Hand-over after the customer visit. The buyer is a specialist maker of wafer-handling gear who sells through dealers to builders of inspection tools. They want a SCARA wafer handling robot: a column that lifts and turns, and a jointed arm that moves a fork along a radial line. They plan 200 a year at a factory cost near 9,000 euros.

**The work**
- Wafers of 300 mm and 128 g, from cassettes with 10 mm pitch. Payload 1 kg, for flat carriers outside cassettes.
- Wafer centre out to 550 mm from the column axis. Turning with a wafer, everything stays within a 260 mm radius.
- Working lift at least 160 mm. The lowest wafer plane is at most 80 mm above the deck.
- Turning range 400 degrees in total.
- Lift at 457 mm/s, turn at 360 deg/s, radial travel at 800 mm/s. A wafer must not slip. Positions repeat within 0.05 mm.

**The tool it goes into**
- It drops through a 216 mm hole in the deck and hangs there by six M6 screws from below on a 229 mm circle. There is 450 mm free under the deck.
- There is no room for a cabinet, so control and supply go inside the robot. Mains is 100 to 240 V, 650 W continuous. House vacuum is 40 kPa.
- It works in clean-room air and must not shed particles onto wafers.
- The wrist must take the dealers' stock of hands: two 3 mm pins on a 25 mm circle, four 4-40 screws on 35.32 mm.
- The tool's stop circuit has two channels. The arm must not drop when power goes.

**Dealers**
Two people lift it in without a hoist: 25 kg at most. Dealers do routine adjustment on site with hand tools.

**Who builds it**
A precision machining and sheet-metal shop. It will spend 5,000 euros at most on tooling for this product, and has two fitters for assembly.

The designer's answer:

## What the wafer and the kilogram ask

The wafer's rear edge needs 116 mm of plate and fork behind it, so its centre lies 116 + 150 = 266 mm in front of the wrist. To reach 550 mm, the wrist must travel 284 mm.

The hard case is 1 kg on a straight arm. This fork's pads cannot hold a carrier through that turn, but a dealer's hand that grips it may, so I size the drive for it. At 0.63 m it has 0.40 kg m²; the arm adds an estimated 0.15. Reaching 360 deg/s in a quarter of a second takes 25 rad/s², so 0.55 x 25 = 14 N m, plus an estimated 3 N m for the motor's own rotor. The lift moves about 8 kg, and its screw and rotor resist like an estimated 10 kg more. At 2 m/s² that takes 8 x 11.8 + 10 x 2 = 114 N.

## A controller cabinet through a 216 mm hole

A square box that passes the hole is at most 152 mm wide and has 231 cm² of section. A twelve-sided one, 203 mm across flats and 210 over its corners, has 331 cm² and still folds from flat sheet. I take that, 400 mm high.

One facet is only 54 mm wide, too narrow for the sockets. So the lowest 54 mm of three facets are cut back to one flat panel, 149 mm wide, and the sockets stay inside the hole's outline.

The covers are 1 mm stainless steel 304 and carry only the fan and the sockets. The load runs from the flange through a 14 mm top plate into an extruded 6063 spine. If the spine were milled from solid, half of the bar would become chips, so one extrusion die is worth its share of the tooling money.

## Lifting beside the column

The column keeps the centre, and a 12 mm ball screw stands 70 mm from it, between two size 15 miniature rails. With 10 mm lead, 457 mm/s is 2,742 rpm, so the motor sits directly on the screw. A 5 mm lead would need 5,484 rpm.

The motor's 0.42 N m gives 0.42 x 2π / 0.01 = 264 N, rated at 235 N after losses, against 114 N needed. The spring-applied brake of 0.5 N m holds 314 N against 78 N of weight. I estimate 15 N m of tilting moment; over 45 mm between blocks on two rails that is 170 N a block, against a rating of 4.61 kN. Urethane bumpers end the travel at 191 mm, of which 178 are worked.

## One drive module, used twice

Turn and reach each need a hollow, backlash-free drive. Reach needs only about 8 N m by estimate, so a smaller unit would do. But a second size means another reducer, motor, encoder and housing to buy or make, and to stock. I use one module for both: a 50 to 1 strain-wave gear with its own output bearing, rated 16 N m, and a frameless motor that gives 31 N m at the output at peak. The turn's 17 N m lasts only while it accelerates. One module sits on the carriage, the other hangs in the top of the 101 mm column.

## More than one turn with the leads inside

Slip rings and a rotary vacuum joint would turn for ever, but they cost more and wear inside a clean tool. The leads instead coil loosely in the column and hang in a rolling loop under the turn drive, without a cable chain.

A fixed stop allows less than one turn. So a ring floats under the column: it swings 155 degrees each way against a fixed dog, and the column's finger moves 80 degrees each way within it. The stops come at 235 degrees, and 230 are used.

## Keeping the fork on its line

A motor at the elbow would add its mass, leads and height where all three hurt. Belts do the job instead. The shoulder pulley stands still on the column with 96 teeth and the elbow has 48; the next pair has 29 and 58. The elbow therefore turns twice as far as the shoulder, and the fork stays straight.

Equal links must be longer than 142 mm to reach 284, and shorter than 228 for a 31.5 mm elbow to fold within 260. I choose 182.9 mm. The wrist then travels 366 mm to either side, and at 320 deg/s of the shoulder it still makes 890 mm/s at 90% of that.

At peak torque the lower belt pulls 31 / 0.0458 = 680 N and may bear 730. That is a thin margin, taken to keep the belt 12 mm wide and the link 26 deep. Half the pull adds to the pretension, which may thus be 730 - 340 = 390 N at most; its setting must be worked out. A keyed pulley would rock on its key, so the shoulder pulley is drawn onto a taper that grips by friction. Eccentric idlers tension both belts.

## A fork for a 10 mm slot

The fork is 7075 aluminium, 3 mm thick and 2.7 under the wafer. With pads 0.8 mm proud and the wafer, it fills 4.3 mm of a slot. The wrist plate is bonded to it so that both bend together. Under 1 kg I estimate 3.3 mm of sag at the tips; a wafer gives an eighth of that.

Three pads of 5 mm bore at 40 kPa pull with 3 x 19.6 x 0.04 = 2.4 N. With the wafer's 1.3 N and friction of 0.7, that holds 3.7 x 0.7 / 0.128 = 20 m/s² sideways.

## Power and stopping

At rated load and full speed the shafts take 107 + 101 + 89 = 297 W. A 48 V, 600 W supply covers that with the motors' losses, 520 W in all. It stands below the fan on an aluminium plate that cools it. Three identical amplifier boards serve the axes. The two stop channels each open one of two relays in series; the brake then closes, and the amplifiers short the windings.

## Making 200 a year without moulds

Castings would need patterns and then the same boring, so links, frame plates and drive housings are milled or turned from 6061 and anodised. Pulleys are hobbed, so nothing on them stands above the tooth roots; rollers and separate flanges guide the belts. Small shafts and sleeves are stainless steel. The body's covers are laser-cut and folded.

## Building and reaching it again

The fitters build lift, drives, tray, links and hand as groups on the bench. The frame takes the lift first, then the turn drive, column and reach drive, then top plate, flange and electronics, then the arm, and the covers last. Brake and lift encoder come out through a hatch in the base. The lower lid swings about the elbow to bare its idlers; the upper lid lifts off. Renewing the vacuum tube past the elbow needs both lids open, the price of hiding it.

## Check against the brief

- **Reach 550 mm:** met, 632.
- **Turning radius 260 mm:** met, 233 at the wafer's edge with the wrist 183 mm behind the column.
- **Lift 160 mm:** met, 178.
- **Wafer plane 80 mm:** met; 64 on the lower stop, at most 77 at the bottom of the working range.
- **Turn 400 degrees:** met, 460.
- **Speeds and 0.05 mm repeatability:** speeds sized for, to be tested. Repeatability isn't shown: at 632 mm it allows 16 arcseconds, against which gear and belt errors must be worked out.
- **No slip:** met with the arm drawn in, at 3.3 m/s². Missed at full reach and full turning speed, which ask 25 m/s² against 20; the controller must keep every move of a wafer to 16 m/s², which at full reach leaves √(16 / 0.632) = 5.03 rad/s, or 288 deg/s. This stays open: the buyer must agree to it, or the pads grow to 7 mm bore.
- **Cassette pitch:** met for wafers; 4.3 mm and 0.4 of sag leave 5.3 of 10.
- **Payload 1 kg:** carried, with the sag above; to be tested. Missed at full reach and full turning speed: the pads hold a carrier against (2.4 + 9.8) x 0.7 / 1 = 8.5 m/s², the turn asks 25, and the carrier would fly off. The controller must therefore let a carrier on pads turn only with the arm drawn in, which takes longer but, 83 mm out, asks just 0.083 x 6.28² = 3.3 m/s². It must also keep every move of such a carrier, reaching included, to 6 m/s² against the 8.5. It must take every load for such a carrier until it is told otherwise. None of these limits, nor the wafer's, is in the model yet; the buyer must be asked whether slower moves will do.
- **Deck hole, 450 mm depth, M6 circle:** met, 212 across over the sockets and 400 deep.
- **Wrist pattern:** met, 3 mm pins on 25 mm, four 4-40 on 35.32.
- **Control and supply inside, 100 to 240 V:** met; the supply takes 85 to 264.
- **Two stop channels:** provided, a relay for each; to be tested. Only the pendant's button is wired; the tool's contacts must be added.
- **650 W continuous:** to be tested; short peaks go higher. How the robot sheds the drives' 520 - 297 = 223 W of heat, and the supply's own, must be worked out.
- **40 kPa vacuum:** used as given; flow to be tested.
- **No drop:** the brake holds; I estimate 0.4 mm of sinking before it closes, to be tested.
- **Particles:** to be tested.
- **25 kg:** met, estimated 19.3.
- **Adjustment with hand tools:** met; a socket sets the belts' eccentrics, a key locks them.
- **Two fitters for 200 a year:** not shown; assembly hours must be worked out.
- **Tooling 5,000 euros:** not costed; quotes must show that it covers the spine's die and any special hob.
- **Cost 9,000 euros:** not costed; the parts list must be priced. The shared drive module, the three like amplifiers and the lack of moulds serve it.

design.py (build123d, millimetres) builds the pieces and their assembly, and ends with product, the parts list, where each made piece names the folder of its shop programs. Its other words: bodies: what moves as one, the first standing still; joins: how the copies of a body hold; joints: a tree, each at 0 in the pose drawn; stops: copies that meet at the end of a range; couples: gears, screws, belts and cables; followers: pushed along until they touch; cables: drawn only; order: each copy with the way it comes from, and how far; show: about six seconds of the product at work; stands: false if it is held, hung or bolted down; mounted: what a wall, door or bench holds; pushed: stays until it is moved on; yearly: how many are made in a year; spec: the ratings, loads, sizes and flows of such a product; turn: leaves its place by turning; drives: what moves each axis; tools: tool points with their payload; unit: two parts of one bought reducer or screw. Part 1 of 4:

FILE: design.py
"""Three-axis wafer transfer robot: a column lifts and turns a belt-coupled arm that moves a fork along a radial line."""

import math

from build123d import *


# ---------------------------------------------------------------- body
# The body's own x points to the spine, its -y to the fan. A facet is named by the angle of its normal.
BODY_TURN = 30
APOTHEM, SHEET, BEND_R, SEAM_GAP = 101.5, 1, 1, 0.4
INSIDE = APOTHEM - SHEET
BODY_H, BASE_T, BASE_LIP, TOP_T = 400, 12, 2, 14
TOP_Z = BODY_H - TOP_T
FRAME_H = TOP_Z - BASE_T
COVER_Z0, COVER_Z1 = BASE_LIP + 0.2, BODY_H - 0.2
PANEL_AT, PANEL_H = APOTHEM * (math.sqrt(3) - 1), 54
PANEL_TOP = PANEL_H - 0.2
FLANGE_D, FLANGE_T, FLANGE_PCD, FLANGE_EDGE_R = 254, 11.5, 160, 1.5
MOUNT_PCD = 229
FOOT_HOLES = [(x, y) for x in (-30, 45) for y in (-40, 40)]  # bottom mount
SEAM = 3  # a seam lies this far to one side of its facet's middle, its screws as far to the other
SEAMS = {240: SEAM, 300: -SEAM, 120: -SEAM, 60: SEAM}
SEAM_ROWS = (59.5, 153, 246.5, 340)
LOW_ROW, PANEL_ROW, HIGH_ROW = 8, 49.5, 392
EDGE_SCREW = 11.5  # screws of the narrow covers, from a facet's middle
VENT_W, VENT_L, VENT_PITCH, VENT_COUNT = 2, 17, 4.05, 12
VENT_ROWS = (73, 93, 113, 310, 330.3, 350.6, 371)
FAN_Z, FAN_SIZE, FAN_T = 340, 52, 15
FAN_HOLES, FAN_SCREW_L = 42, 12  # standard 52 mm fan
GRILLE_RISE = (17.8, 17.5, 16, 13.5, 10)  # middles of the slots above and below the fan's axis, from the centre outward
GRILLE_SIDE = 25.5
SOFFIT_SCREW_Z = 61

# connector panel: along the panel, height
INLET_AT, INLET_CUT, INLET_SCREWS = (-35.5, 29), (20, 27.5), 40  # IEC 60320 C14
D26_AT, D26_SCREWS = [(-11, 27), (6, 27)], 33.3  # D-subminiature A, three rows
D9_AT, D9_SCREWS = [(36, 37.5), (65.5, 37.5)], 25  # D-subminiature E
D_CUT_W, D_CUT_SHORT = 9.6, 6.6  # the cut-out is this much shorter than the screws are apart
WHITE_JACK_AT, BLACK_JACK_AT, JACK_CUT = [(21, 40), (51, 18)], [(51, 39)], (12.8, 14.4)  # RJ45
PENDANT_AT, PENDANT_D = (21, 17), 12
BOND_AT, VACUUM_AT, EARTH_AT, PANEL_SCREW_AT = (33, 13), (-52, 19), (-63, 19), (-23.5, LOW_ROW)

# ---------------------------------------------------------------- frame and lift
POST_W, POST_T, POST_SCREWS = 20, 10, 14
HATCH_D, HATCH_SCREWS, HATCH_RECESS, HATCH_DEPTH = 49, 62, (76, 52), 3  # under the lift's brake and encoder
SPINE_FACE, SPINE_WEB, SPINE_BACK = 70, 88, 96
SPINE_IN, SPINE_OUT, SPINE_SHOULDER, SPINE_WINDOW = 30, 57, 1.5, 100
SPINE_SCREWS, SPINE_DOWELS = [(79, -45), (79, 45)], [(82, -35.5), (82, 35.5)]  # each plate takes one dowel in a hole, the other in a slot
RAIL_Y, RAIL_W, RAIL_H, RAIL_L, RAIL_Z, RAIL_PITCH, RAIL_HOLES = 46, 15, 10, 282, 243, 40, 7
BLOCK_H, BLOCK_W, BLOCK_L, BLOCK_HOLES, BLOCK_SPREAD = 16, 32, 42.1, (20, 25), 45
STROKE = 191  # from bumper to bumper; 178 of it is worked
SHELF_Z, SHELF_T, SHELF_R, CHEEK_T, CHEEK_H = 140, 14, 52, 8.5, 76
CHEEK_IN, CHEEK_OUT, LUG_HALF, LUG_END = 29, 63, 28, 86
CHEEK_BACK = SPINE_FACE - BLOCK_H
BUMPER_W, BUMPER_L, BUMPER_Z = 8, 25, SHELF_Z + (SHELF_T + CHEEK_H) / 2  # a urethane pad on each cheek meets the top plate
BUMPER_H = TOP_Z - BUMPER_Z - STROKE
LOWER_BUMPER = (14, 25, 8)  # bore, outside, height: 3 kN/mm, which stops the lift from full speed in 1.3 mm
SCREW_X, SCREW_D, LEAD, NUT_D, NUT_L, NUT_PCD = 70, 12, 10, 24, 35, 32
LIFT_Z, LIFT_H, LIFT_SIDE, LIFT_BOLTS = 58, 49, 56, 45
EAR_T, EAR_HALF, EAR_H, EAR_HOLES = 8, 52, 42, [(y, z) for y in (-44, 44) for z in (10, 32)]
EAR_DOWELS = [(-44, 21), (44, 21)]  # set the screw midway between the rails: one in a hole, the other in a slot
LIFT_STACK_Z, LIFT_STACK, LIFT_CAP_T, LIFT_CAP_D, LIFT_CAP_PCD = 12, 14, 3, 43, 35
# The screw's fixed end is a preloaded pair of 7000 angular contact bearings, back to back. It bears 7 kN at rest, and gets 1.9 when the lift hits its lower bumper.
THRUST_BEARING, THRUST_Z, THRUST_LEDGE_D = (10, 26, 8), 34, 22
BRAKE_PLATE_T, BRAKE_L, BRAKE_PCD = 4, 25, 40
TOP_BEARING_Z = TOP_Z + 2
LIFT_KEY, KEY_ZS = (2, 8), (LIFT_Z + 20, LIFT_Z - BRAKE_PLATE_T - 4.5)

# ---------------------------------------------------------------- column and the drive module of T and R
COLUMN_D, COLUMN_PILOT, COLUMN_PCD, COLUMN_L, COLUMN_GAP = 101, 89, 95, 200, 1
SEAL_ROOM_D, SEAL_ROOM_H, FLANGE_SPIGOT = 112, 9, 3
REDUCER_D, REDUCER_PCD, OUTPUT_Z, OUTPUT_D, OUTPUT_PCD, OUTPUT_PILOT = 64, 74, 20, 54, 40, 0.7
REDUCER_FLANGE_D, REDUCER_FLANGE_T = 84, 7
INPUT_Z, INPUT_D, INPUT_PCD, REDUCER_BORE, RATIO = -35.5, 32, 25.5, 19, 50
HOUSING_D, HOUSING_L, HOUSING_FLANGE, CAP_PCD, CAP_T, CAP_SPIGOT = 69, 62, 6, 63, 5, 1.5
STATOR_D, STACK, STACK_Z, ROTOR_BORE, HUB_END, WINDING_ROOM = 60, 10, -48.5, 33, -56.5, 56.6
READER_PCD, READER_T, HEADER_D, HEADER_PCD, HEADER_ANGLE = 49, 3.6, 8, 45.5, 295  # the encoder's socket is part of its reader, and reaches through the motor cap
NOTCH_W, NOTCH_PCD, NOTCH_ANGLE = 6, 51, 50  # the stator's wires lie in a notch, open to the rim, in reader and cap
MOTOR_SOCKET_Y, MOTOR_SOCKET_ENDS, MOTOR_PLUG_END, CONTACT_PITCH, CONTACT_DROP = 19.5, (-3, 10), -12, 3.5, 5  # it lies flat under the cap
ENCODER_PLUG_DROP, ENCODER_PLUG_TAIL = 4, 5.5
DOWEL_D, OUTPUT_DOWEL_PCD, OUTPUT_DOWEL_ANGLE, OUTPUT_SLOT_DEPTH = 3, 46, 15, 4.5  # the pilot centres foot and link, a dowel in a radial slot clocks them
COLUMN_SCREW_ANGLES = (22.5, 67.5, 112.5, 160)  # to each side; uneven, so that the column fits one way only
SHAFT_D, SHAFT_BORE, END_PCD, END_PIN_D = 17, 7, 12, 2.5
TAPER, TAPER_HUB_L, TAPER_L, SHAFT_NUT, SHAFT_THREAD_PITCH, RELIEF = 1 / 10, 7, 6.5, (15, 25, 5), 1, (13.5, 1.5)  # nut: thread, outside, height; relief: diameter, width
TAPER_GRIP = 0.05
SHAFT_KEY, SHAFT_KEY_AT, SHAFT_KEY_TOP, SHAFT_KEYWAY_TO = (3, 6), 2.6, 9.6, 9.8
# end stops of T and R: a finger runs in a track and meets a urethane buffer at each end of it
TRACK_R, TRACK_W, FINGER_W, FINGER_ANGLE, FINGER_H = 38, 8.6, 7, 20, 6
TURN_BUFFER, REACH_BUFFER = (8, 6, 80), (7, 5, 60)  # width, height, angle: they take 11 J and 2.5 J
TURN_STOP, REACH_OVERRUN = 235, 3  # the buffers are met at so much turn, and so far past each dead centre of the arm
STOP_RING_D, STOP_RING_Z, STOP_RING_TOP, STOP_TRACK_Z, STOP_LUG_Z, STOP_LUG_ANGLE = 88.4, 3.5, 19, 12, 6.5, 26
DOG_ANGLE, DOG_H, DOG_FOOT_ANGLE, DOG_FOOT_T = 24, 11.5, 52, 3
PLAY = 0.04  # comes off every pilot
PRESS, BOND = 0.02, 0.03  # a pin's hole is so much smaller where it is pressed; a seat so much wider where it is bonded
SLOT_RUN, SLOT_PLAY = 1, 0.02  # a dowel's slot is so much longer and wider than the dowel
CLAMP_GAP = 0.3  # left under what clamps a bearing's ring
LINER_COLLAR_D = 36

# ---------------------------------------------------------------- arm
LINK = 182.9
FOLD = 120
LOWER_Z, LOWER_H, LOWER_LID, LOWER_FLOOR, LOWER_WALL = 413.5, 23.5, 2.5, 3.5, 3.5
UPPER_Z, UPPER_H, UPPER_LID, UPPER_FLOOR, UPPER_WALL = 442, 14, 2, 2.5, 2.5
SHOULDER_R, ELBOW_R, EDGE_R, CORNER_R = 60, 31.5, 1.5, 3.5
WAIST_START, WAIST, WAIST_R = 44, (62, 23), 25
COLLAR_D, COLLAR_H, COLLAR_EDGE_R = 60, 2, 1
mirrored = lambda points: [(x, side * y) for x, y in points for side in (1, -1)]
SPOT_FACE = 1  # sinks the cap screws clear of the upper link
LOWER_LID_CAPS = mirrored([(-4.3, 56.2), (4.3, 56.2), (0, 49.5)])
LOWER_LID_FLUSH = mirrored([(-27, 49), (75.7, 33), (147, 17.6), (160, 27.5)])
UPPER_LID_FLUSH = [(-27.5, 0), *mirrored([(0, 27.5), (24, 13), (147, 11)])]
UPPER_LID_PLAIN = mirrored([(-11, 18)])
WINDOW, WINDOW_DEPTH = (7, 5.5), 7.5  # side windows for checking the belts: length, height
LOWER_WINDOW, UPPER_WINDOW, SHOULDER_WINDOW_ANGLE = (178, 19.3), (11.5, 9.3), 160

# inside the links, heights above each link's underside
SHOULDER_BOSS, SHOULDER_BEARING_Z, SHOULDER_PULLEY_Z, SHOULDER_PULLEY_GAP = 6.7, 2.2, 8.9, 1
POST_Z, POST_FOOT_D, POST_FOOT_T, POST_FOOT_PCD, POST_TOP, JOURNAL = 3, 34, 6, 26, 32, 20
POST_SEAT_D, POST_SEAT_TOP, POST_DOWEL, ACCESS_D = 40, 5.5, [(14, 0)], 8
HUB_Z, HUB_TOP, HUB_D, HUB_PCD, ELBOW_BEARING_ZS = 9.5, 28, 43, 37.5, (10.5, 21)
WRIST_SEAT_Z, WRIST_BEARING_Z, WRIST_BEARING, WRIST_BOSS_D, SPINDLE_PCD = 3, 4.7, (20, 36, 8), 24, 14
BELT_WAY_W, ROLLER_ROOM_D = 6, 26.2  # between its pulleys the upper link is solid but for these, and so stiff against the hand's twist
# The vacuum tube has a coupling in the lower link and ends on a fitting in the upper; from there a covered duct in the underside leads under the wrist pulley.
ARM_TUBE_D, COUPLING_X, COUPLING_POST_D, COUPLING_DROP, BARB_L = 2, 70, 6, 1.8, 4
TUBE_WAY_W, TUBE_WAY_DEPTH, TUBE_WAY_L, TUBE_RAMP_X = 6, 1.2, 42, 33  # in the upper lid, over the post pulley
WELL_X, WELL_D, WELL_Z, FITTING_BARB_Z = 132, 17, 7, 4
BELT_PITCH, BELT_BACK, BELT_LAND = 3, 0.6, 0.2  # AT3; back and land from the line of its cords
GROOVE_W, GROOVE_DEPTH, FLANK_ANGLE, TIP_R = 1.55, 1, 25, 0.25  # AT3 groove without backlash; its width at the floor
SHOULDER_TEETH, HUB_TEETH, POST_TEETH, WRIST_TEETH = 96, 48, 29, 58
# The lower belt bears 730 N and gets 680 at the shoulder's peak torque; the upper bears 450 N and gets 360 at the turn's.
# Both are stock lengths; the eccentrics give 598.7 to 601.8 and 500.4 to 502.1.
LOWER_BELT_TEETH, LOWER_BELT_W, LOWER_BELT_Z, LOWER_IDLERS, LOWER_IDLER_Z = 200, 12, 7.7, mirrored([(128, 17.4)]), 9.3
UPPER_BELT_TEETH, UPPER_BELT_W, UPPER_BELT_Z, UPPER_IDLERS, UPPER_IDLER_Z = 167, 8, 4.2, mirrored([(38, 16.6)]), 4.3
LOWER_ROLLER_D, LOWER_IDLER_BEARING, UPPER_ROLLER_D, UPPER_IDLER_BEARING = 22, (8, 19, 6), 20, (8, 16, 5)  # 698, 688
BELT_PLAY, GUIDE_RISE, GUIDE_RIM, GUIDE_FLARE = 0.5, 1.4, 0.7, 0.25
# A sleeve's pilot takes the belt's 440 N; an M4 screw from below locks it with 1.8 N m, against 0.53 from the belt. It is set from above by its hexagon.
ECCENTRIC, SLEEVE_PILOT, SLEEVE_FOOT, SLEEVE_SHOULDER, SLEEVE_JOURNAL, SLEEVE_HEXAGON = 1.2, (6, 1.3), (12.6, 1), (10, 1.4), (7.97, 6.6), (6, 9.3)  # across, height from the seat
PULLEY_FLANGE = (49, 57, 0.5)  # under the wrist pulley: bore, outside, thickness
NOSE_D, NOSE_TOP, PORT_D = 7, 17, 2  # the spindle's nose takes the vacuum into the hand
NOSE_CORD, FORK_SEAL_D, FORK_CORD, SPINDLE_SEAL_D, SPINDLE_CORD = 1, 9, 2, 4, 1.5  # O-rings

# wrist plate and fork, from the wrist's axis
FORK_Z, FORK_T, FORK_STEP_X, FORK_STEP = 460.5, 3, 116, 0.3  # 2.5 over the upper lid; there it sags 1.1 under 1 kg
PLATE_T, PLATE_SKIRT, PLATE_R, PLATE_HALF, PLATE_SHOULDER, PLATE_L, PLATE_WALL, PLATE_BEVEL = 2.3, 2.9, 33, 47, 10, 97.5, 3, 1.9
TONGUE_X, TONGUE_END, TONGUE_W, TONGUE_T, TONGUE_R = 60, 86, 1.5, 2, 10  # the tang's edges lie in grooves in the plate's skirt
WRIST_BORE, WRIST_FLANGE_D = 18, 63
PLATE_OUTER_PCD, PLATE_INNER_PCD, PLATE_PLAIN_PCD, PLATE_TURN = 50.8, 31, 29.5, 15
TOOL_PIN_PCD, TOOL_440_PCD, TOOL_M3_PCD = 25, 35.32, 43
FORK_KNEE, FORK_TIP, FORK_TIP_R, FORK_THROAT, FORK_THROAT_R = (244, 102), (301, 91.3), 10, 183, 35
FORK_SLOT, FORK_SLOT_W = ((132.5, 25.5), (171, 53)), 15
FORK_WINDOW_AT, FORK_WINDOW, FORK_WINDOW_ANGLE = (221, 72.3), (56, 20, 8), 20
FORK_ROUNDS, FORK_ROUND_D = mirrored([(266, 85)]), 14.5
FORK_SEATS, FORK_SEAT_D = [(140, 0), *mirrored([FORK_TIP])], 7
FORK_SMALL = [(127, 0), *mirrored([(134, 41)])]
SEAT_DEPTH, SEAT_PORT_D, PAD_BORE, PAD_T = 0.7, 1.5, 5, 1.5  # a vacuum pad in each seat stands 0.8 proud, clear of the blade's bow of 0.5 under 1 kg
DUCT_W, DUCT_DEPTH, DUCT_INSET, STRIP_W, STRIP_T, STRIP_EYE = 2, 1.2, 3.8, 5, 0.3, (3, 14)  # in the fork's underside
DUCT_TRUNK, DUCT_TURN_X = [(0, 0), (12, -6), (133, -6), (140, 0)], 283

# ---------------------------------------------------------------- electronics
TRAY_AT, TRAY_T, TRAY_TOP, TRAY_SCREW_ZS, WING_Z = 55, 1.5, 380, (100, 330), 64
SUPPLY_PLATE_AT, SUPPLY_PLATE_T, SUPPLY_PLATE_SCREWS = 57, 6, 56  # stands behind the fan and is the supply's heat sink
SUPPLY_Z, SUPPLY_SIZE, SUPPLY_HOLES = 170, (75, 240, 31), (64, 232)
CONTROLLER_Z, CONTROLLER_SIZE = 122, (120, 110)
CONTROLLER_HOLES = [*((s, z) for s in (-55, 55) for z in (-50.5, 0, 50.5)), (0, -50.5), (22, 50.5)]
AMPLIFIER_AT, AMPLIFIER_SIZE, AMPLIFIER_HOLES = [(s, 328) for s in (-43, 0, 43)], (42, 100), [(s, z) for s in (-17, 17) for z in (-46, 46)]
BOARD_T, STANDOFF_D, STANDOFF_L = 1.6, 4.2, 6
CONTROLLER_PLUGS = {"io 1": (-39.5, -50), "io 2": (-16, -50), "pendant": (13.5, -50), "serial 1": (28, -50), "ethernet": (44.5, -50),
                    "brake": (-44, -43.5), "valve": (-36, -43.5), "sensor": (-27, -43.5), "battery": (-18, -43.5), "line 1": (10, -43.5), "line 2": (20, -43.5), "serial 2": (30, -43.5),
                    "supply": (40, 39), "shunt": (9, 42), "power Z": (-4, 39), "power T": (-16, 39), "power R": (-28, 39), "bus": (-43, 50), "fan": (48, 9)}
AMPLIFIER_PLUGS = {"power": (-7.5, -32), "motor": (5.5, -32), "bus in": (0, 34), "bus out": (0, 40), "encoder": (0, 46)}
GROMMET_AT, GROMMET_HOLE, GROMMET_BORE = [(side * 46, z) for side in (-1, 1) for z in (250, 216)], 25, 20  # the leads pass with their plugs on
SOFFIT_WINDOW = (66, 96, 10)  # from the column's axis, length, width
BASE_UNITS = {"filter": ((-8, -34), 60), "fuse": ((-26, 0), 36), "valve": ((40, 62), 34), "sensor": ((40, 46), 34), "resistor": ((0, -86), 62),
              "battery": ((15, -9), 40)}  # place, screws apart
BASE_EARTHS, SUPPLY_EARTH_AT, TERMINAL_H = [((-48, 66), 180), ((-28, -70), 270)], (-16, -111), 16  # place and way of the base's terminals: from the panel, to the supply
# The leads of the carriage hang side by side in a loop. Like combs clamp it in a trough on the frame and on an anchor under the T drive, and hold R's leads under their drive.
MOTOR_LEAD_D, ENCODER_LEAD_D, TUBE_D, CORE_D, TWISTED_CORES_D = 6.5, 4, 3, 1.8, 4
GUIDE_AT, GUIDE_W, GUIDE_T, GUIDE_SCREWS, TROUGH_W, TROUGH_DEPTH = 94, 48, 12, 42, 36, 8
LANES = {"T motor": (-12.5, MOTOR_LEAD_D), "R encoder": (-5, ENCODER_LEAD_D), "vacuum": (0, TUBE_D), "R motor": (6.5, MOTOR_LEAD_D), "T encoder": (13.5, ENCODER_LEAD_D)}
CLAMP_Z, CLAMP_H, CLAMP_T, CLAMP_SQUEEZE = 190, 10, 6, 0.07  # a lead is squeezed by this share
ANCHOR_T, ANCHOR_WINDOW, ANCHOR_SCREW_DEPTH, ANCHOR_FLOORS = 16, 14, 12.5, (-TUBE_D / 2, TUBE_D / 2)  # where the floors of the lanes lie, under T and under R

R_SEAT = LOWER_Z + OUTPUT_PILOT - OUTPUT_Z
T_SEAT = SHELF_Z + SHELF_T + HOUSING_FLANGE
FOOT_Z, COLUMN_Z = T_SEAT + OUTPUT_Z - OUTPUT_PILOT, R_SEAT - HOUSING_FLANGE - COLUMN_L
SHAFT_Z = R_SEAT - HOUSING_L + CAP_SPIGOT  # the mouth of the lower hub
SHAFT_SPAN = LOWER_Z + SHOULDER_PULLEY_Z - SHAFT_Z
UP, DOWN = (Align.CENTER, Align.CENTER, Align.MIN), (Align.CENTER, Align.CENTER, Align.MAX)

# ================================================================ holes and other features
PITCH = {2: 0.4, 2.5: 0.45, 2.845: 0.635, 3: 0.5, 4: 0.7, 5: 0.8, 6: 1, 8: 1}  # 2.845 is 4-40 UNC, 8 is fine
CLEARANCE = {2: 2.4, 2.5: 2.9, 3: 3.4, 4: 4.5, 5: 5.5, 6: 6.6}
COUNTERBORE = {2.5: 5, 3: 6, 5: 10}
HOLES = []  # the hole table: every hole that a piece's function makes is entered here


def ring(pcd, count, start=0):
    return [(pcd / 2 * math.cos(a), pcd / 2 * math.sin(a)) for a in (math.radians(start + 360 * k / count) for k in range(count))]


def grid(dx, dy, x=0, y=0):
    return [(x + i * dx / 2, y + j * dy / 2) for i in (-1, 1) for j in (-1, 1)]


def on(z, points):
    """Places on a face that looks up."""
    return [Pos(x, y, z) for x, y in points]


def under(z, points):
    """Places on a face that looks down."""
    return [Pos(x, y, z) * Rot(180, 0, 0) for x, y in points]


def facet(angle, distance=APOTHEM):
    """An upright plane that looks outward: x runs along it, y is the height."""
    normal = Vector(1, 0, 0).rotate(Axis.Z, angle)
    return Plane(normal * distance, x_dir=normal.rotate(Axis.Z, 90), z_dir=normal)


def across(plane, points):
    return [plane.location * Pos(s, z) for s, z in points]


def inward(x, points):
    """Places (y, z) on an upright face at x that looks toward -x."""
    return across(facet(180, -x), [(-y, z) for y, z in points])


def half_section(profile):
    """The face to revolve, from corners (diameter, z) or (diameter, z, chamfer)."""
    return Face(Wire.make_polygon([(r, 0, z) for r, z in chamfered(profile)]))


def chamfered(profile):
    corners, points = [Vector(p[0] / 2, p[1]) for p in profile], []
    for k, (corner, given) in enumerate(zip(corners, profile)):
        neighbours = (corners[k - 1], corners[(k + 1) % len(corners)])
        points += [corner + (n - corner).normalized() * given[2] for n in neighbours] if len(given) > 2 else [corner]
    return [(p.X, p.Y) for p in points]


def sink(places, profile, **entry):
    cutter = Solid.revolve(half_section([(0, 0), *profile, (0, profile[-1][1])] if profile[-1][0] else [(0, 0), *profile]), 360, Axis.Z)
    with Locations(*places):
        add(cutter, mode=Mode.SUBTRACT)
    HOLES.extend(dict(entry, place=place) for place in places)


def drill_point(d, depth):
    return [(d, -depth), (0, -depth - d / 2 / math.tan(math.radians(70)))]


def drilled(places, d, depth, blind=False):
    sink(places, [(d, 0), *(drill_point(d, depth) if blind else [(d, -depth)])], kind="drill", d=d, depth=depth, blind=blind)


def tapped(places, size, depth, blind=True):
    core, deep = round((size - PITCH[size]) * 20) / 20, depth + blind * 2 * PITCH[size]
    sink(places, [(size, 0), (size, -depth), *([(core, -depth), *drill_point(core, deep)] if blind else [])], kind="tap", d=core, depth=deep, blind=blind, size=size, thread=depth)


def reamed(places, d, depth, blind=True, runout=0.8):
    core, deep = round(d - 0.2, 1), depth + blind * runout
    sink(places, [(d, 0), (d, -depth), *([(core, -depth)] * (runout > 0) + drill_point(core, deep) if blind else [])], kind="ream", d=core, depth=deep, blind=blind, size=d, thread=depth)


def slotted(places, d, depth, angle, blind=True):
    """A dowel's slot. Its length lies at the angle, toward the other dowel or the pilot."""
    length, width, places = d + SLOT_RUN, d + SLOT_PLAY, [place * Rot(0, 0, angle) for place in places]
    with BuildPart(mode=Mode.PRIVATE) as cutter:
        with BuildSketch():
            SlotOverall(length, width)
        extrude(amount=-depth)
    with Locations(*places):
        add(cutter.part, mode=Mode.SUBTRACT)
    HOLES.extend(dict(kind="slot", d=width, size=length, depth=depth, blind=blind, place=place) for place in places)


def cleared(places, size, depth):
    drilled(places, CLEARANCE[size], depth)


def stepped(places, d, depth, wide, deep):
    sink(places, [(wide, 0), (wide, -deep), (d, -deep), (d, -depth)], kind="drill", d=d, depth=depth, blind=False, counterbore=(wide, deep))


def counterbored(places, size, depth, head):
    stepped(places, CLEARANCE[size], depth, COUNTERBORE[size], head)


def countersunk(places, size, depth):
    head = 2.24 * size + 0.05  # ISO 10642
    sink(places, [(head, 0), (CLEARANCE[size], (CLEARANCE[size] - head) / 2), (CLEARANCE[size], -depth)], kind="drill", d=CLEARANCE[size], depth=depth, blind=False, countersink=head)


def bored(places, d, depth, lead=0.3):
    """An H7 seat with a flat floor and a lead-in."""
    sink(places, [(d + 2 * lead, 0), (d, -lead), (d, -depth)], kind="bore", d=d, depth=depth, lead=lead)


def disc(d, z0, z1, at=((0, 0),), mode=Mode.ADD):
    with Locations(*on(z0, at)):
        Cylinder(d / 2, z1 - z0, align=UP, mode=mode)


def round_corners(radius):
    """Gives the pocket that is being sketched the inside corners that a cutter leaves; a negative radius rounds the corners that stand into it."""
    offset(amount=-radius)
    offset(amount=radius)


def sector(inner, outer, angle, middle=0):
    """The part of a ring that lies about that direction."""
    with BuildSketch() as part:
        Circle(outer)
        Circle(inner, mode=Mode.SUBTRACT)
        Polygon((0, 0), *[ring(4 * outer, 1, middle + angle * k / 4)[0] for k in range(-2, 3)], align=None, mode=Mode.INTERSECT)
    return part.sketch


def on_track(width, angle, middle=0):
    return sector(TRACK_R - width / 2, TRACK_R + width / 2, angle, middle)


def touch(point, centre, radius, side):
    """Where a line from the point touches the circle."""
    away = Vector(*point) - Vector(*centre)
    return tuple(Vector(*centre) + away.normalized().rotate(Axis.Z, side * math.degrees(math.acos(radius / away.length))) * radius)[:2]


def turned(profile):
    with BuildPart() as piece:
        revolve(half_section(profile), Axis.Z)
    return piece.part


def sleeve(bore, d, height, z=0):
    return turned([(bore, z + height), (d, z + height), (d, z), (bore, z)])


# ================================================================ frame
def body_outline(inset=0, cut_back=False, corner=BEND_R + SHEET):
    with BuildSketch() as outline:
        RegularPolygon(APOTHEM - inset, 12, major_radius=False, rotation=15)
        if cut_back:
            with Locations((inset - PANEL_AT, 0)):
                Rectangle(APOTHEM, 2 * APOTHEM, align=(Align.MAX, Align.CENTER), mode=Mode.SUBTRACT)
        fillet(outline.vertices(), corner)
    return outline.sketch


def seam_screws(angles, rows):
    return [(angle, -SEAMS[angle], z) for angle in angles for z in rows]


def side_screws(middle):
    """A narrow cover is screwed to the base and top plates only."""
    spots = [(middle - 30, EDGE_SCREW), (middle, -EDGE_SCREW), (middle, EDGE_SCREW), (middle + 30, -EDGE_SCREW)]
    return [(angle, s, z) for angle, s in spots for z in (LOW_ROW, HIGH_ROW)]


# screws of each cover: facet, along it, height
VENT_SCREWS = [*seam_screws((120, 240), SEAM_ROWS), (180, 0, SOFFIT_SCREW_Z)]
PANEL_SCREWS = seam_screws((120, 240), (LOW_ROW, PANEL_ROW))
REAR_SCREWS = seam_screws((300, 60), (LOW_ROW, *SEAM_ROWS))
FAN_SCREWS, SIDE_SCREWS = side_screws(270), side_screws(90)
COVER_SCREWS = PANEL_SCREWS + FAN_SCREWS + SIDE_SCREWS + REAR_SCREWS + VENT_SCREWS
POST_AT = {angle: Rot(0, 0, angle) * Pos(INSIDE - POST_T / 2, -seam) for angle, seam in SEAMS.items()}
POST_ENDS = [tuple((place * Pos(0, y)).position)[:2] for place in POST_AT.values() for y in (-POST_SCREWS / 2, POST_SCREWS / 2)]
GUIDE_ENDS, SUPPLY_PLATE_ENDS = [[(side * apart / 2, y) for side in (-1, 1)] for apart, y in ((GUIDE_SCREWS, GUIDE_AT), (SUPPLY_PLATE_SCREWS, -SUPPLY_PLATE_AT))]
BAR_ENDS = POST_ENDS + GUIDE_ENDS + SUPPLY_PLATE_ENDS
HATCH_HOLES = mirrored([(SCREW_X, HATCH_SCREWS / 2)])
UNIT_SCREWS = [(x + side * apart / 2, y) for (x, y), apart in BASE_UNITS.values() for side in (-1, 1)]
FLANGE_SCREWS = mirrored([p for angle in (55, 105, 155) for p in ring(FLANGE_PCD, 1, angle)])


def on_facets(screws, distance=APOTHEM):
    return [facet(angle, distance).location * Pos(s, z) for angle, s, z in screws]


def hatch_outline(play=0):
    with BuildSketch() as outline:
        with Locations((SCREW_X, 0)):
            SlotOverall(*[size - play for size in HATCH_RECESS], rotation=90)
    return outline.sketch


def make_hatch_cover():
    with BuildPart() as hatch:
        extrude(hatch_outline(0.8), SHEET)
        cleared(on(SHEET, HATCH_HOLES), 3, SHEET)
    return hatch.part


def make_base_plate():
    with BuildPart() as plate:
        extrude(body_outline(cut_back=True), BASE_LIP)
        extrude(body_outline(SHEET, cut_back=True), BASE_T)
        with BuildSketch(Plane.XY.offset(4)):  # room behind the lowest sockets
            for y0, y1 in ((-61, 20.5), (26.5, 46)):
                with Locations((-PANEL_AT, (y0 + y1) / 2)):
                    RectangleRounded(56, y1 - y0, 5.5)
        extrude(amount=BASE_T, mode=Mode.SUBTRACT)
        counterbored(under(0, SPINE_SCREWS), 5, BASE_T, 5.5)
        counterbored(under(0, BAR_ENDS), 3, BASE_T, 4)
        disc(HATCH_D, 0, BASE_T, [(SCREW_X, 0)], Mode.SUBTRACT)
        extrude(hatch_outline(), HATCH_DEPTH, mode=Mode.SUBTRACT)
        tapped(under(HATCH_DEPTH, HATCH_HOLES), 3, 6)
        reamed(on(BASE_T, SPINE_DOWELS[:1]), 4, 6.5)
        slotted(on(BASE_T, SPINE_DOWELS[1:]), 4, 6.5, 90)
        tapped(under(0, FOOT_HOLES), 6, 8)
        tapped(on(BASE_T, [*UNIT_SCREWS, *(at for at, _ in BASE_EARTHS)]), 3, 7)
        tapped(on_facets([s for s in COVER_SCREWS if s[2] == LOW_ROW], INSIDE), 3, 6)
        tapped(across(facet(180, PANEL_AT - SHEET), [PANEL_SCREW_AT]), 3, 6)
    return plate.part


def make_top_plate():
    with BuildPart() as plate:
        extrude(body_outline(SHEET), TOP_T)
        disc(COLUMN_D + 2 * COLUMN_GAP, 0, TOP_T, mode=Mode.SUBTRACT)
        disc(SEAL_ROOM_D, TOP_T - SEAL_ROOM_H, TOP_T, mode=Mode.SUBTRACT)
        disc(19.5, 0, TOP_T, [(SCREW_X, 0)], Mode.SUBTRACT)
        bored(on(TOP_T, [(SCREW_X, 0)]), 22, BODY_H - TOP_BEARING_Z + 0.5)  # 608, free to float both ways
        counterbored(on(TOP_T, SPINE_SCREWS), 5, TOP_T, 5.5)
        counterbored(on(TOP_T, BAR_ENDS), 3, TOP_T, 6)
        drilled(on(TOP_T, NUT_SCREWS), 4.5, TOP_T)  # for the key of the ball nut's screws
        reamed(on(TOP_T, SPINE_DOWELS[:1]), 4, TOP_T, blind=False)
        slotted(on(TOP_T, SPINE_DOWELS[1:]), 4, TOP_T, 90, blind=False)
        cleared(on(TOP_T, FLANGE_SCREWS), 5, TOP_T)
        tapped(on_facets([(a, s, z - TOP_Z) for a, s, z in COVER_SCREWS if z == HIGH_ROW], INSIDE), 3, 6)
    return plate.part


FLANGE = [(COLUMN_D + 2 * COLUMN_GAP, FLANGE_T, 0.5), (FLANGE_D, FLANGE_T), (FLANGE_D, 0, 0.5), (SEAL_ROOM_D - 0.1, 0),
          (SEAL_ROOM_D - 0.1, -FLANGE_SPIGOT, 0.5), (COLUMN_D + 2 * COLUMN_GAP, -FLANGE_SPIGOT, 0.5)]


def make_flange():
    with BuildPart() as flange:
        revolve(half_section(FLANGE), Axis.Z)
        fillet(flange.edges().group_by(Axis.Z)[-1].sort_by(SortBy.RADIUS)[-1], FLANGE_EDGE_R)
        tapped(under(0, FLANGE_SCREWS), 5, 7.5)
        tapped(under(0, ring(MOUNT_PCD, 6, 30)), 6, 7.5)  # blind
    return flange.part


SEAL_H = SEAL_ROOM_H - FLANGE_SPIGOT - 0.3
COLUMN_SEAL = [(COLUMN_D + 0.4, SEAL_H, 0.8), (SEAL_ROOM_D - 2, SEAL_H, 0.3), (SEAL_ROOM_D - 2, 0, 0.3), (COLUMN_D + 0.4, 0, 0.8)]


def make_column_seal():
    return turned(COLUMN_SEAL)


SPINE_HALF = [(SPINE_WEB, SPINE_IN), (SPINE_FACE - SPINE_SHOULDER, SPINE_IN), (SPINE_FACE - SPINE_SHOULDER, SPINE_OUT), (81, SPINE_OUT), (SPINE_BACK, 31)]
SPINE_SECTION = SPINE_HALF + [(x, -y) for x, y in reversed(SPINE_HALF)]
RAIL_SEAT = RAIL_Y + RAIL_W / 2
RAIL_SCREWS = [(y, RAIL_Z + RAIL_PITCH * (k - RAIL_HOLES // 2)) for y in (-RAIL_Y, RAIL_Y) for k in range(RAIL_HOLES)]
EAR_SCREWS, EAR_PINS = [[(y, LIFT_Z + z) for y, z in holes] for holes in (EAR_HOLES, EAR_DOWELS)]


def make_spine():
    lowered = lambda points: [(y, z - BASE_T) for y, z in points]
    with BuildPart() as spine:
        with BuildSketch():
            Polygon(*reversed(SPINE_SECTION), align=None)
        extrude(amount=FRAME_H, dir=(0, 0, 1))
        with Locations((SPINE_FACE, 0, 0)):  # rail seats, with a shoulder outside each
            Box(SPINE_SHOULDER, 2 * RAIL_SEAT, FRAME_H, align=(Align.MAX, Align.CENTER, Align.MIN), mode=Mode.SUBTRACT)
        with BuildSketch(Plane.YZ.offset(SPINE_WEB)):  # window for the lift motor
            RectangleRounded(2 * SPINE_IN, 2 * SPINE_WINDOW, 8)
        extrude(amount=SPINE_BACK - SPINE_WEB, mode=Mode.SUBTRACT)
        tapped(inward(SPINE_FACE, lowered(RAIL_SCREWS)), 3, 7.5)
        tapped(inward(SPINE_FACE, lowered(EAR_SCREWS)), 5, 9.5)
        reamed(inward(SPINE_FACE, lowered(EAR_PINS)), 4 - PRESS, 6.5)
        tapped(under(0, SPINE_SCREWS) + on(FRAME_H, SPINE_SCREWS), 5, 13)
        reamed(under(0, SPINE_DOWELS) + on(FRAME_H, SPINE_DOWELS), 4 - PRESS, 6.5, runout=0)
    return spine.part


def end_holes(apart):
    ends = [(0, -apart / 2), (0, apart / 2)]
    tapped(under(0, ends) + on(FRAME_H, ends), 3, 9)


def post(rows, tray_rows=()):
    with BuildPart() as bar:
        Box(POST_T, POST_W, FRAME_H, align=UP)
        end_holes(POST_SCREWS)
        tapped(across(facet(0, POST_T / 2), [(0, z - BASE_T) for z in rows]), 3, 6)
        for side in (90, 270) * bool(tray_rows):
            tapped(across(facet(side, POST_W / 2), [(0, z - BASE_T) for z in tray_rows]), 3, 6)
    return bar.part


def make_front_post():
    return post((PANEL_ROW, *SEAM_ROWS), TRAY_SCREW_ZS)


def make_rear_post():
    return post(SEAM_ROWS)


def make_supply_plate():
    with BuildPart() as plate:
        Box(SUPPLY_PLATE_T, SUPPLY_SIZE[0], FRAME_H, align=UP)
        end_holes(SUPPLY_PLATE_SCREWS)
        tapped(across(facet(0, SUPPLY_PLATE_T / 2), grid(*SUPPLY_HOLES, y=SUPPLY_Z - BASE_T)), 3, SUPPLY_PLATE_T, blind=False)
    return plate.part


CLAMP_SCREWS = [(-GUIDE_SCREWS / 2, 0), (GUIDE_SCREWS / 2, 0)]


def make_cable_guide():
    with BuildPart() as guide:
        Box(GUIDE_T, GUIDE_W, FRAME_H, align=UP)
        with Locations((GUIDE_T / 2, 0, 0)):
            Box(TROUGH_DEPTH, TROUGH_W, FRAME_H, align=(Align.MAX, Align.CENTER, Align.MIN), mode=Mode.SUBTRACT)
        end_holes(GUIDE_SCREWS)
        tapped(across(facet(0, GUIDE_T / 2), [(s, CLAMP_Z - BASE_T) for s, _ in CLAMP_SCREWS]), 3, 7)
    return guide.part


CLAMP_REACH, ANCHOR_H = TROUGH_DEPTH - 1, CLAMP_H + ANCHOR_WINDOW


def squeezed(d):
    return round(d * (1 - CLAMP_SQUEEZE), 1)


def make_cable_clamp():  # its comb reaches down into the trough and squeezes each lead on the floor
    with BuildPart() as clamp:
        Box(GUIDE_W, CLAMP_H, CLAMP_T, align=UP)
        Box(TROUGH_W - 0.4, CLAMP_H, CLAMP_REACH, align=DOWN)
        for x, d in LANES.values():
            with Locations((x, 0, -TROUGH_DEPTH)):
                Box(d, CLAMP_H, squeezed(d), align=UP, mode=Mode.SUBTRACT)
        cleared(on(CLAMP_T, CLAMP_SCREWS), 3, CLAMP_T)
    return clamp.part


ANCHOR_SCREWS = across(Plane.XZ.offset(CLAMP_H / 2), [(s, -ANCHOR_SCREW_DEPTH) for s, _ in CLAMP_SCREWS])


def make_cable_anchor():  # hangs by its legs from a motor cap; the leads spread to their plugs in its window
    with BuildPart() as anchor:
        with BuildSketch():
            with Locations((0, -CLAMP_H / 2)):
                Rectangle(GUIDE_W, ANCHOR_H, align=(Align.CENTER, Align.MIN))
            with Locations((0, CLAMP_H / 2)):
                RectangleRounded(TROUGH_W, 2 * ANCHOR_WINDOW, 3.5, align=(Align.CENTER, Align.MIN), mode=Mode.SUBTRACT)
        extrude(amount=-ANCHOR_T)
        with BuildSketch():  # trough
            Rectangle(TROUGH_W, 2 * ANCHOR_H)
        extrude(amount=-TROUGH_DEPTH, mode=Mode.SUBTRACT)
        tapped(on(0, CLAMP_SCREWS), 3, 7)
        cleared(ANCHOR_SCREWS, 3, ANCHOR_H)
    return anchor.part


# ================================================================ covers
def cover_strip(first, last, cut_back=False):
    """The section of a cover that runs anticlockwise from the seam of one facet to that of another."""
    ends = [(facet(first), SEAMS[first] + SEAM_GAP / 2), (facet(last), SEAMS[last] - SEAM_GAP / 2)]
    (a_in, a_out), (b_in, b_out) = [[tuple(plane.from_local_coords((s, 0, depth)))[:2] for depth in (-10, 30)] for plane, s in ends]
    beyond = [tuple(facet(first + a, 1.4 * APOTHEM).origin)[:2] for a in range(30, (last - first) % 360, 30)]
    with BuildSketch() as strip:
        add(body_outline(cut_back=cut_back))
        add(body_outline(SHEET, cut_back, BEND_R), mode=Mode.SUBTRACT)
        Polygon((0, 0), a_in, a_out, *beyond, b_out, b_in, align=None, mode=Mode.INTERSECT)
    return strip.sketch


def vent_slots():
    with BuildSketch() as slots:
        with Locations(*[(0, z) for z in VENT_ROWS]), GridLocations(VENT_PITCH, 0, VENT_COUNT, 1):
            SlotOverall(VENT_L, VENT_W, rotation=90)
    return slots.sketch


FAN_STANDOFFS = grid(FAN_HOLES, FAN_HOLES, y=FAN_Z)


def fan_grille():
    with BuildSketch() as slots:
        with Locations(*[(side * (k + 0.5) * VENT_PITCH, FAN_Z + way * rise) for k, rise in enumerate(GRILLE_RISE) for side in (-1, 1) for way in (-1, 1)]):
            SlotOverall(VENT_L, VENT_W, rotation=90)
        with Locations((0, FAN_Z)), GridLocations((VENT_COUNT - 1) * VENT_PITCH, 0, 2, 1):
            SlotOverall(GRILLE_SIDE, VENT_W, rotation=90)
        with Locations(*FAN_STANDOFFS):
            Circle(STANDOFF_D / 2)
    return slots.sketch


def panel_openings():
    with BuildSketch() as openings:
        with Locations(INLET_AT):
            RectangleRounded(*INLET_CUT, 2)
            with GridLocations(0, INLET_SCREWS, 1, 2):
                Circle(CLEARANCE[3] / 2)
        for places, screws in ((D26_AT, D26_SCREWS), (D9_AT, D9_SCREWS)):
            with Locations(*places):
                RectangleRounded(D_CUT_W, screws - D_CUT_SHORT, 2)
                with GridLocations(0, screws, 1, 2):
                    Circle(3.2 / 2)
        with Locations(*WHITE_JACK_AT, *BLACK_JACK_AT):
            Rectangle(*JACK_CUT)
        with Locations(PENDANT_AT):
            Circle(PENDANT_D / 2 + 0.1)
        with Locations(BOND_AT, VACUUM_AT):
            Circle(5.2 / 2)
        with Locations(EARTH_AT, PANEL_SCREW_AT):
            Circle(CLEARANCE[3] / 2)
    return openings.sketch

def cover(first, last, screws, z0=COVER_Z0, z1=COVER_Z1, openings=(), cut_back=False):
    with BuildPart() as sheet:
        extrude(Pos(0, 0, z0) * cover_strip(first, last, cut_back), z1 - z0, dir=(0, 0, 1))
        for plane, sketch in openings:
            extrude(plane * sketch, SHEET, dir=-plane.z_dir, mode=Mode.SUBTRACT)
        cleared(on_facets(screws), 3, SHEET)
    return sheet.part


VENT_FACETS = (150, 210)


def make_vent_cover():
    return cover(120, 240, VENT_SCREWS, z0=PANEL_H, openings=[(facet(angle), vent_slots()) for angle in VENT_FACETS])


def make_fan_cover():
    return cover(240, 300, FAN_SCREWS, openings=[(facet(270), fan_grille())])


def make_rear_cover():
    return cover(300, 60, REAR_SCREWS)


def make_side_cover():
    return cover(60, 120, SIDE_SCREWS)


def make_connector_panel():
    return cover(120, 240, PANEL_SCREWS, z1=PANEL_TOP, openings=[(facet(180, PANEL_AT), panel_openings())], cut_back=True)


# the tray's wings lie on the flanks of the front posts; its foot is the roof of the socket recess
WING_ANGLE, WING_FLANK = 30, SEAM + POST_W / 2
WING_ROOT = (TRAY_AT - WING_FLANK * math.cos(math.radians(WING_ANGLE))) / math.sin(math.radians(WING_ANGLE))  # along the post's facet normal
TRAY_HALF = WING_ROOT * math.cos(math.radians(WING_ANGLE)) - WING_FLANK * math.sin(math.radians(WING_ANGLE))
WING_L, WING_SCREW = INSIDE - 0.5 - WING_ROOT, INSIDE - POST_T / 2 - WING_ROOT
TAB_TOP = SOFFIT_SCREW_Z + 5
FOOT_PLAN = [(TRAY_AT, 65), (66, 65), (74, 71.5), (96.5, 33), (96.5, 26), (INSIDE, 26)]  # out from the column's axis, half width
STANDOFFS = [(s, CONTROLLER_Z + z) for s, z in CONTROLLER_HOLES] + [(s0 + s, z0 + z) for s0, z0 in AMPLIFIER_AT for s, z in AMPLIFIER_HOLES]
SOFFIT_SCREW = facet(180, INSIDE).location * Pos(0, SOFFIT_SCREW_Z)
TRAY_SCREWS = [Rot(0, 0, angle) * facet(way, WING_FLANK + TRAY_T).location * Pos((way - 180) / 90 * (INSIDE - POST_T / 2), z) for angle, way in ((120, 90), (240, 270)) for z in TRAY_SCREW_ZS]


def tray_openings():
    with BuildSketch() as openings:
        for points, d in ((STANDOFFS, STANDOFF_D), (GROMMET_AT, GROMMET_HOLE)):
            with Locations(*points):
                Circle(d / 2)
    return openings.sketch


def make_tray():
    wing = Vector(0, WING_L).rotate(Axis.Z, WING_ANGLE)
    with BuildPart() as tray:
        with BuildSketch(Plane.XY.offset(WING_Z)):  # back and wings
            with BuildLine():
                FilletPolyline((wing.X - TRAY_AT, TRAY_HALF + wing.Y), (-TRAY_AT, TRAY_HALF), (-TRAY_AT, -TRAY_HALF), (wing.X - TRAY_AT, -TRAY_HALF - wing.Y), radius=2 * TRAY_T)
                offset(amount=TRAY_T, side=Side.RIGHT)
            make_face()
        extrude(amount=TRAY_TOP - WING_Z, dir=(0, 0, 1))
        with BuildSketch(Plane.XZ):  # foot and tab
            with BuildLine():
                FilletPolyline((-TRAY_AT, WING_Z), (-TRAY_AT, PANEL_H), (-INSIDE, PANEL_H), (-INSIDE, TAB_TOP), radius=2 * TRAY_T)
                offset(amount=TRAY_T, side=Side.RIGHT)
            make_face()
        foot = extrude(amount=APOTHEM, both=True, mode=Mode.PRIVATE)
        with BuildSketch(mode=Mode.PRIVATE) as plan:
            Polygon(*[(-x, y) for x, y in FOOT_PLAN], *[(-x, -y) for x, y in reversed(FOOT_PLAN)], align=None)
            with Locations((-SOFFIT_WINDOW[0], 0)):
                SlotOverall(*SOFFIT_WINDOW[1:], rotation=90, mode=Mode.SUBTRACT)
        add(foot & extrude(plan.sketch, TAB_TOP, dir=(0, 0, 1), mode=Mode.PRIVATE))
        extrude(facet(180, TRAY_AT) * tray_openings(), TRAY_T, dir=(-1, 0, 0), mode=Mode.SUBTRACT)
        cleared(TRAY_SCREWS, 3, TRAY_T)
        drilled([SOFFIT_SCREW], STANDOFF_D, TRAY_T)
    return tray.part


def board(size, holes):
    with BuildPart() as laminate:
        Box(*size, BOARD_T, align=UP)
        disc(3.2, 0, BOARD_T, holes, Mode.SUBTRACT)
    return laminate.part


def make_controller_board():
    return board(CONTROLLER_SIZE, CONTROLLER_HOLES)


def make_amplifier_board():
    return board(AMPLIFIER_SIZE, AMPLIFIER_HOLES)


# ================================================================ lift
LIFT_BOLT_HOLES = grid(LIFT_BOLTS, LIFT_BOLTS)
LIFT_LEAD_Z = 5


def make_lift_housing():
    with BuildPart() as housing:
        with BuildSketch():
            RectangleRounded(LIFT_SIDE, LIFT_SIDE, 5)
        extrude(amount=LIFT_H)
        with BuildSketch():  # ears
            Rectangle(EAR_T, 2 * EAR_HALF, align=(Align.MAX, Align.CENTER))
        extrude(amount=EAR_H)
        roots = housing.edges().filter_by(Axis.Z).filter_by(lambda e: abs(abs(e.center().Y) - LIFT_SIDE / 2) < 0.01 and abs(e.center().X + EAR_T) < 0.01)
        fillet(roots, 7)
        disc(47, 0, LIFT_STACK_Z + LIFT_STACK + 5.5, mode=Mode.SUBTRACT)  # room for the end winding
        bored(under(0, [(0, 0)]), 50.05, LIFT_STACK_Z + LIFT_STACK)
        drilled(on(LIFT_H, [(0, 0)]), THRUST_LEDGE_D, LIFT_H - LIFT_STACK_Z - LIFT_STACK)
        bored(on(LIFT_H, [(0, 0)]), THRUST_BEARING[1], LIFT_H - THRUST_Z)
        tapped(on(LIFT_H, ring(LIFT_CAP_PCD, 4, 45)), 3, 8)
        tapped(under(0, LIFT_BOLT_HOLES), 3, 7.5)
        cleared(inward(-EAR_T, EAR_HOLES), 5, EAR_T)
        reamed(inward(-EAR_T, EAR_DOWELS[:1]), 4, EAR_T, blind=False)
        slotted(inward(-EAR_T, EAR_DOWELS[1:]), 4, EAR_T, 0, blind=False)
        drilled(inward(-LIFT_SIDE / 2, [(0, LIFT_LEAD_Z)]), MOTOR_LEAD_D + 0.5, 4)  # motor lead
    return housing.part


SCREW_SHOULDER, LIFT_CAP_Z = LIFT_Z + THRUST_Z + 2 * THRUST_BEARING[2], LIFT_Z + LIFT_H + CLAMP_GAP
LIFT_CAP_H, LIFT_CAP_SEAT = SHELF_Z + SHELF_T - NUT_L - LOWER_BUMPER[2] - LIFT_CAP_Z, SCREW_SHOULDER - LIFT_CAP_Z  # it clamps the outer rings, and its boss carries the lower bumper
LIFT_CAP = [(LOWER_BUMPER[0], LIFT_CAP_H, 0.3), (LOWER_BUMPER[1], LIFT_CAP_H, 0.3), (LOWER_BUMPER[1], LIFT_CAP_T), (LIFT_CAP_D, LIFT_CAP_T, 0.5), (LIFT_CAP_D, 0, 0.3),
            (THRUST_BEARING[1] + CLAMP_GAP, 0, 0.3), (THRUST_BEARING[1] + CLAMP_GAP, LIFT_CAP_SEAT), (THRUST_LEDGE_D, LIFT_CAP_SEAT), (THRUST_LEDGE_D, LIFT_CAP_SEAT + 0.5), (LOWER_BUMPER[0], LIFT_CAP_SEAT + 0.5)]


def make_lift_bearing_cap():
    with BuildPart() as cap:
        revolve(half_section(LIFT_CAP), Axis.Z)
        cleared(on(LIFT_CAP_T, ring(LIFT_CAP_PCD, 4, 45)), 3, LIFT_CAP_T)
    return cap.part


LIFT_HUB_Z = LIFT_STACK_Z - 1
LIFT_HUB_L = THRUST_Z - LIFT_HUB_Z
LIFT_HUB = [(8, LIFT_HUB_L, 0.3), (13, LIFT_HUB_L, 0.3), (13, LIFT_STACK + 4), (29, LIFT_STACK + 4, 0.3), (29, LIFT_STACK + 1), (25.97, LIFT_STACK + 1), (25.97, 0, 0.5), (8, 0, 0.3)]
KEYWAY_TO = 5


def make_lift_rotor_hub():
    with BuildPart() as hub:
        revolve(half_section(LIFT_HUB), Axis.Z)
        Box(KEYWAY_TO, LIFT_KEY[0], LIFT_HUB_L, align=(Align.MIN, Align.CENTER, Align.MIN), mode=Mode.SUBTRACT)
    return hub.part


BRAKE_SCREWS = ring(BRAKE_PCD, 3)


def brake_plate_outline():
    with BuildSketch() as outline:
        RectangleRounded(LIFT_SIDE, LIFT_SIDE, 5)
        Circle(6, mode=Mode.SUBTRACT)
    return outline.sketch


def make_brake_plate():
    with BuildPart() as plate:
        extrude(brake_plate_outline(), BRAKE_PLATE_T)
        cleared(on(BRAKE_PLATE_T, LIFT_BOLT_HOLES), 3, BRAKE_PLATE_T)
        tapped(on(BRAKE_PLATE_T, BRAKE_SCREWS), 3, BRAKE_PLATE_T, blind=False)
    return plate.part


CHEEKS = mirrored([(CHEEK_BACK - CHEEK_T / 2, (CHEEK_IN + CHEEK_OUT) / 2)])
BLOCKS = [(y, SHELF_T / 2 + way * BLOCK_SPREAD / 2) for y in (-RAIL_Y, RAIL_Y) for way in (-1, 1)]
BLOCK_SCREWS = [p for y, z in BLOCKS for p in grid(BLOCK_HOLES[1], BLOCK_HOLES[0], y, z)]
NUT_SCREWS = [(SCREW_X + x, y) for x, y in ring(NUT_PCD, 4, 45)]
COLUMN_SCREWS = mirrored([p for angle in COLUMN_SCREW_ANGLES for p in ring(COLUMN_PCD, 1, angle)])


def make_carriage():
    front = CHEEK_BACK - CHEEK_T
    with BuildPart() as carriage:
        with BuildSketch() as shelf:
            half = [(LUG_END, LUG_HALF), (CHEEK_BACK, LUG_HALF), (CHEEK_BACK, CHEEK_OUT), (front, CHEEK_OUT), (front, SHELF_R), (0, SHELF_R)]
            Polygon(*half, *[(x, -y) for x, y in reversed(half)], align=None)
            fillet(shelf.vertices().filter_by(lambda v: abs(v.X - front) < 0.01 and abs(abs(v.Y) - SHELF_R) < 0.01), 9)
            Circle(SHELF_R)
        extrude(amount=SHELF_T)
        with BuildSketch(Plane.XY.offset((SHELF_T - CHEEK_H) / 2)):  # cheeks for the rail blocks
            with Locations(*CHEEKS):
                Rectangle(CHEEK_T, CHEEK_OUT - CHEEK_IN)
        extrude(amount=CHEEK_H)
        bored(on(SHELF_T, [(0, 0)]), COLUMN_PILOT, SHELF_T)
        bored(on(SHELF_T, [(SCREW_X, 0)]), NUT_D + 0.5, SHELF_T)  # the nut finds its place on the screw before it is bolted
        tapped(on(SHELF_T, COLUMN_SCREWS), 3, 8)
        tapped(on(SHELF_T, NUT_SCREWS), 4, SHELF_T, blind=False)
        cleared(inward(front, BLOCK_SCREWS), 3, CHEEK_T)
    return carriage.part


# ================================================================ drive module, from the reducer's seat
REDUCER_SCREWS, OUTPUT_SCREWS, INPUT_SCREWS = ring(REDUCER_PCD, 12), ring(OUTPUT_PCD, 12), ring(INPUT_PCD, 6)
CAP_SCREWS, READER_SCREWS = ring(CAP_PCD, 8, 22.5), ring(READER_PCD, 3, 30)
HEADER_AT, MOTOR_SOCKET_SCREW = ring(HEADER_PCD, 1, HEADER_ANGLE), ring(CAP_PCD, 1, 90)
OUTPUT_DOWEL = ring(OUTPUT_DOWEL_PCD, 1, OUTPUT_DOWEL_ANGLE)
END_SCREWS, END_DOWELS = [p for k, p in enumerate(ring(END_PCD, 6)) if k % 3], ring(END_PCD, 2)  # the end of the elbow post
STOP_PIN = [(-COLUMN_PCD / 2, 0)]  # holds the stop dog of T, and the column cap with the stops of R
DRIVE_HOUSING = [(REDUCER_D, 0, 0.5), (COLUMN_D, 0, 0.3), (COLUMN_D, -HOUSING_FLANGE, 0.3), (COLUMN_PILOT - PLAY, -HOUSING_FLANGE), (COLUMN_PILOT - PLAY, -HOUSING_FLANGE - 3, 0.5),
                 (HOUSING_D, -HOUSING_FLANGE - 3), (HOUSING_D, -HOUSING_L, 0.3), (WINDING_ROOM, -HOUSING_L, 0.3), (WINDING_ROOM, STACK_Z), (STATOR_D + 0.05, STACK_Z), (STATOR_D + 0.05, -30, 0.5), (REDUCER_D, -30)]


def make_drive_housing():
    with BuildPart() as housing:
        revolve(half_section(DRIVE_HOUSING), Axis.Z)
        tapped(on(0, REDUCER_SCREWS), 3, HOUSING_FLANGE + 3, blind=False)
        cleared(on(0, COLUMN_SCREWS), 3, HOUSING_FLANGE)
        reamed(on(0, STOP_PIN), DOWEL_D - PRESS, HOUSING_FLANGE, blind=False)
        tapped(under(-HOUSING_L, CAP_SCREWS), 3, 6.5)
    return housing.part


ROTOR_HUB = [(INPUT_D, INPUT_Z + 2.5, 0.3), (38, INPUT_Z + 2.5, 0.3), (38, STACK_Z + STACK), (ROTOR_BORE - 0.03, STACK_Z + STACK), (ROTOR_BORE - 0.03, HUB_END, 0.3),
             (REDUCER_BORE, HUB_END, 0.3), (REDUCER_BORE, INPUT_Z), (INPUT_D, INPUT_Z)]


def make_rotor_hub():
    with BuildPart() as hub:
        revolve(half_section(ROTOR_HUB), Axis.Z)
        cleared(under(HUB_END, INPUT_SCREWS), 3, INPUT_Z - HUB_END)
    return hub.part


CAP_OUTSIDE = [(WINDING_ROOM - PLAY, CAP_SPIGOT, 0.3), (WINDING_ROOM - PLAY, 0), (HOUSING_D, 0, 0.3), (HOUSING_D, -CAP_T, 0.5)]
T_CAP = [(SHAFT_D, 0, 0.3), (LINER_COLLAR_D + 0.2, 0), (LINER_COLLAR_D + 0.2, CAP_SPIGOT), *CAP_OUTSIDE, (SHAFT_D, -CAP_T, 0.5)]
TAPER_START = 0.4  # the taper begins so far outside the hub's mouth


def taper(into):
    """The shaft's diameter so far into a hub."""
    return SHAFT_D - 0.01 - TAPER * (TAPER_START + into)


TAPER_BORES = [taper(into) - TAPER_GRIP for into in (0, TAPER_HUB_L)]  # at a hub's mouth, and under its nut
R_CAP_BOSS = CAP_SPIGOT - TAPER_HUB_L
R_CAP = [(TAPER_BORES[0], CAP_SPIGOT, 0.3), *CAP_OUTSIDE, (SHAFT_NUT[1] + 1, -CAP_T), (SHAFT_NUT[1] + 1, R_CAP_BOSS), (TAPER_BORES[1], R_CAP_BOSS, 0.2)]
ANCHOR_FRONTS = [floor - TROUGH_DEPTH for floor in ANCHOR_FLOORS]


def wire_notch():
    with BuildSketch() as notch:
        with Locations(Rot(0, 0, NOTCH_ANGLE) * Pos(NOTCH_PCD / 2 + NOTCH_W, 0)):
            SlotCenterToCenter(2 * NOTCH_W, NOTCH_W)
    return notch.sketch


def motor_cap_holes(anchor_front):
    extrude(wire_notch(), CAP_T, both=True, mode=Mode.SUBTRACT)
    cleared(under(-CAP_T, CAP_SCREWS), 3, CAP_T)
    cleared(under(-CAP_T, READER_SCREWS), 2.5, CAP_T + CAP_SPIGOT)
    drilled(under(-CAP_T, HEADER_AT), HEADER_D + 0.5, CAP_T + CAP_SPIGOT)
    tapped(under(-CAP_T, MOTOR_SOCKET_SCREW), 2.5, CAP_T, blind=False)
    tapped(under(-CAP_T, [(s, anchor_front + ANCHOR_SCREW_DEPTH) for s, _ in CLAMP_SCREWS]), 3, CAP_T + CAP_SPIGOT, blind=False)


def hub_keyway(z):
    with Locations((0, 0, z)):
        Box(SHAFT_KEYWAY_TO, SHAFT_KEY[0], TAPER_HUB_L, align=(Align.MIN, Align.CENTER, Align.MIN), mode=Mode.SUBTRACT)
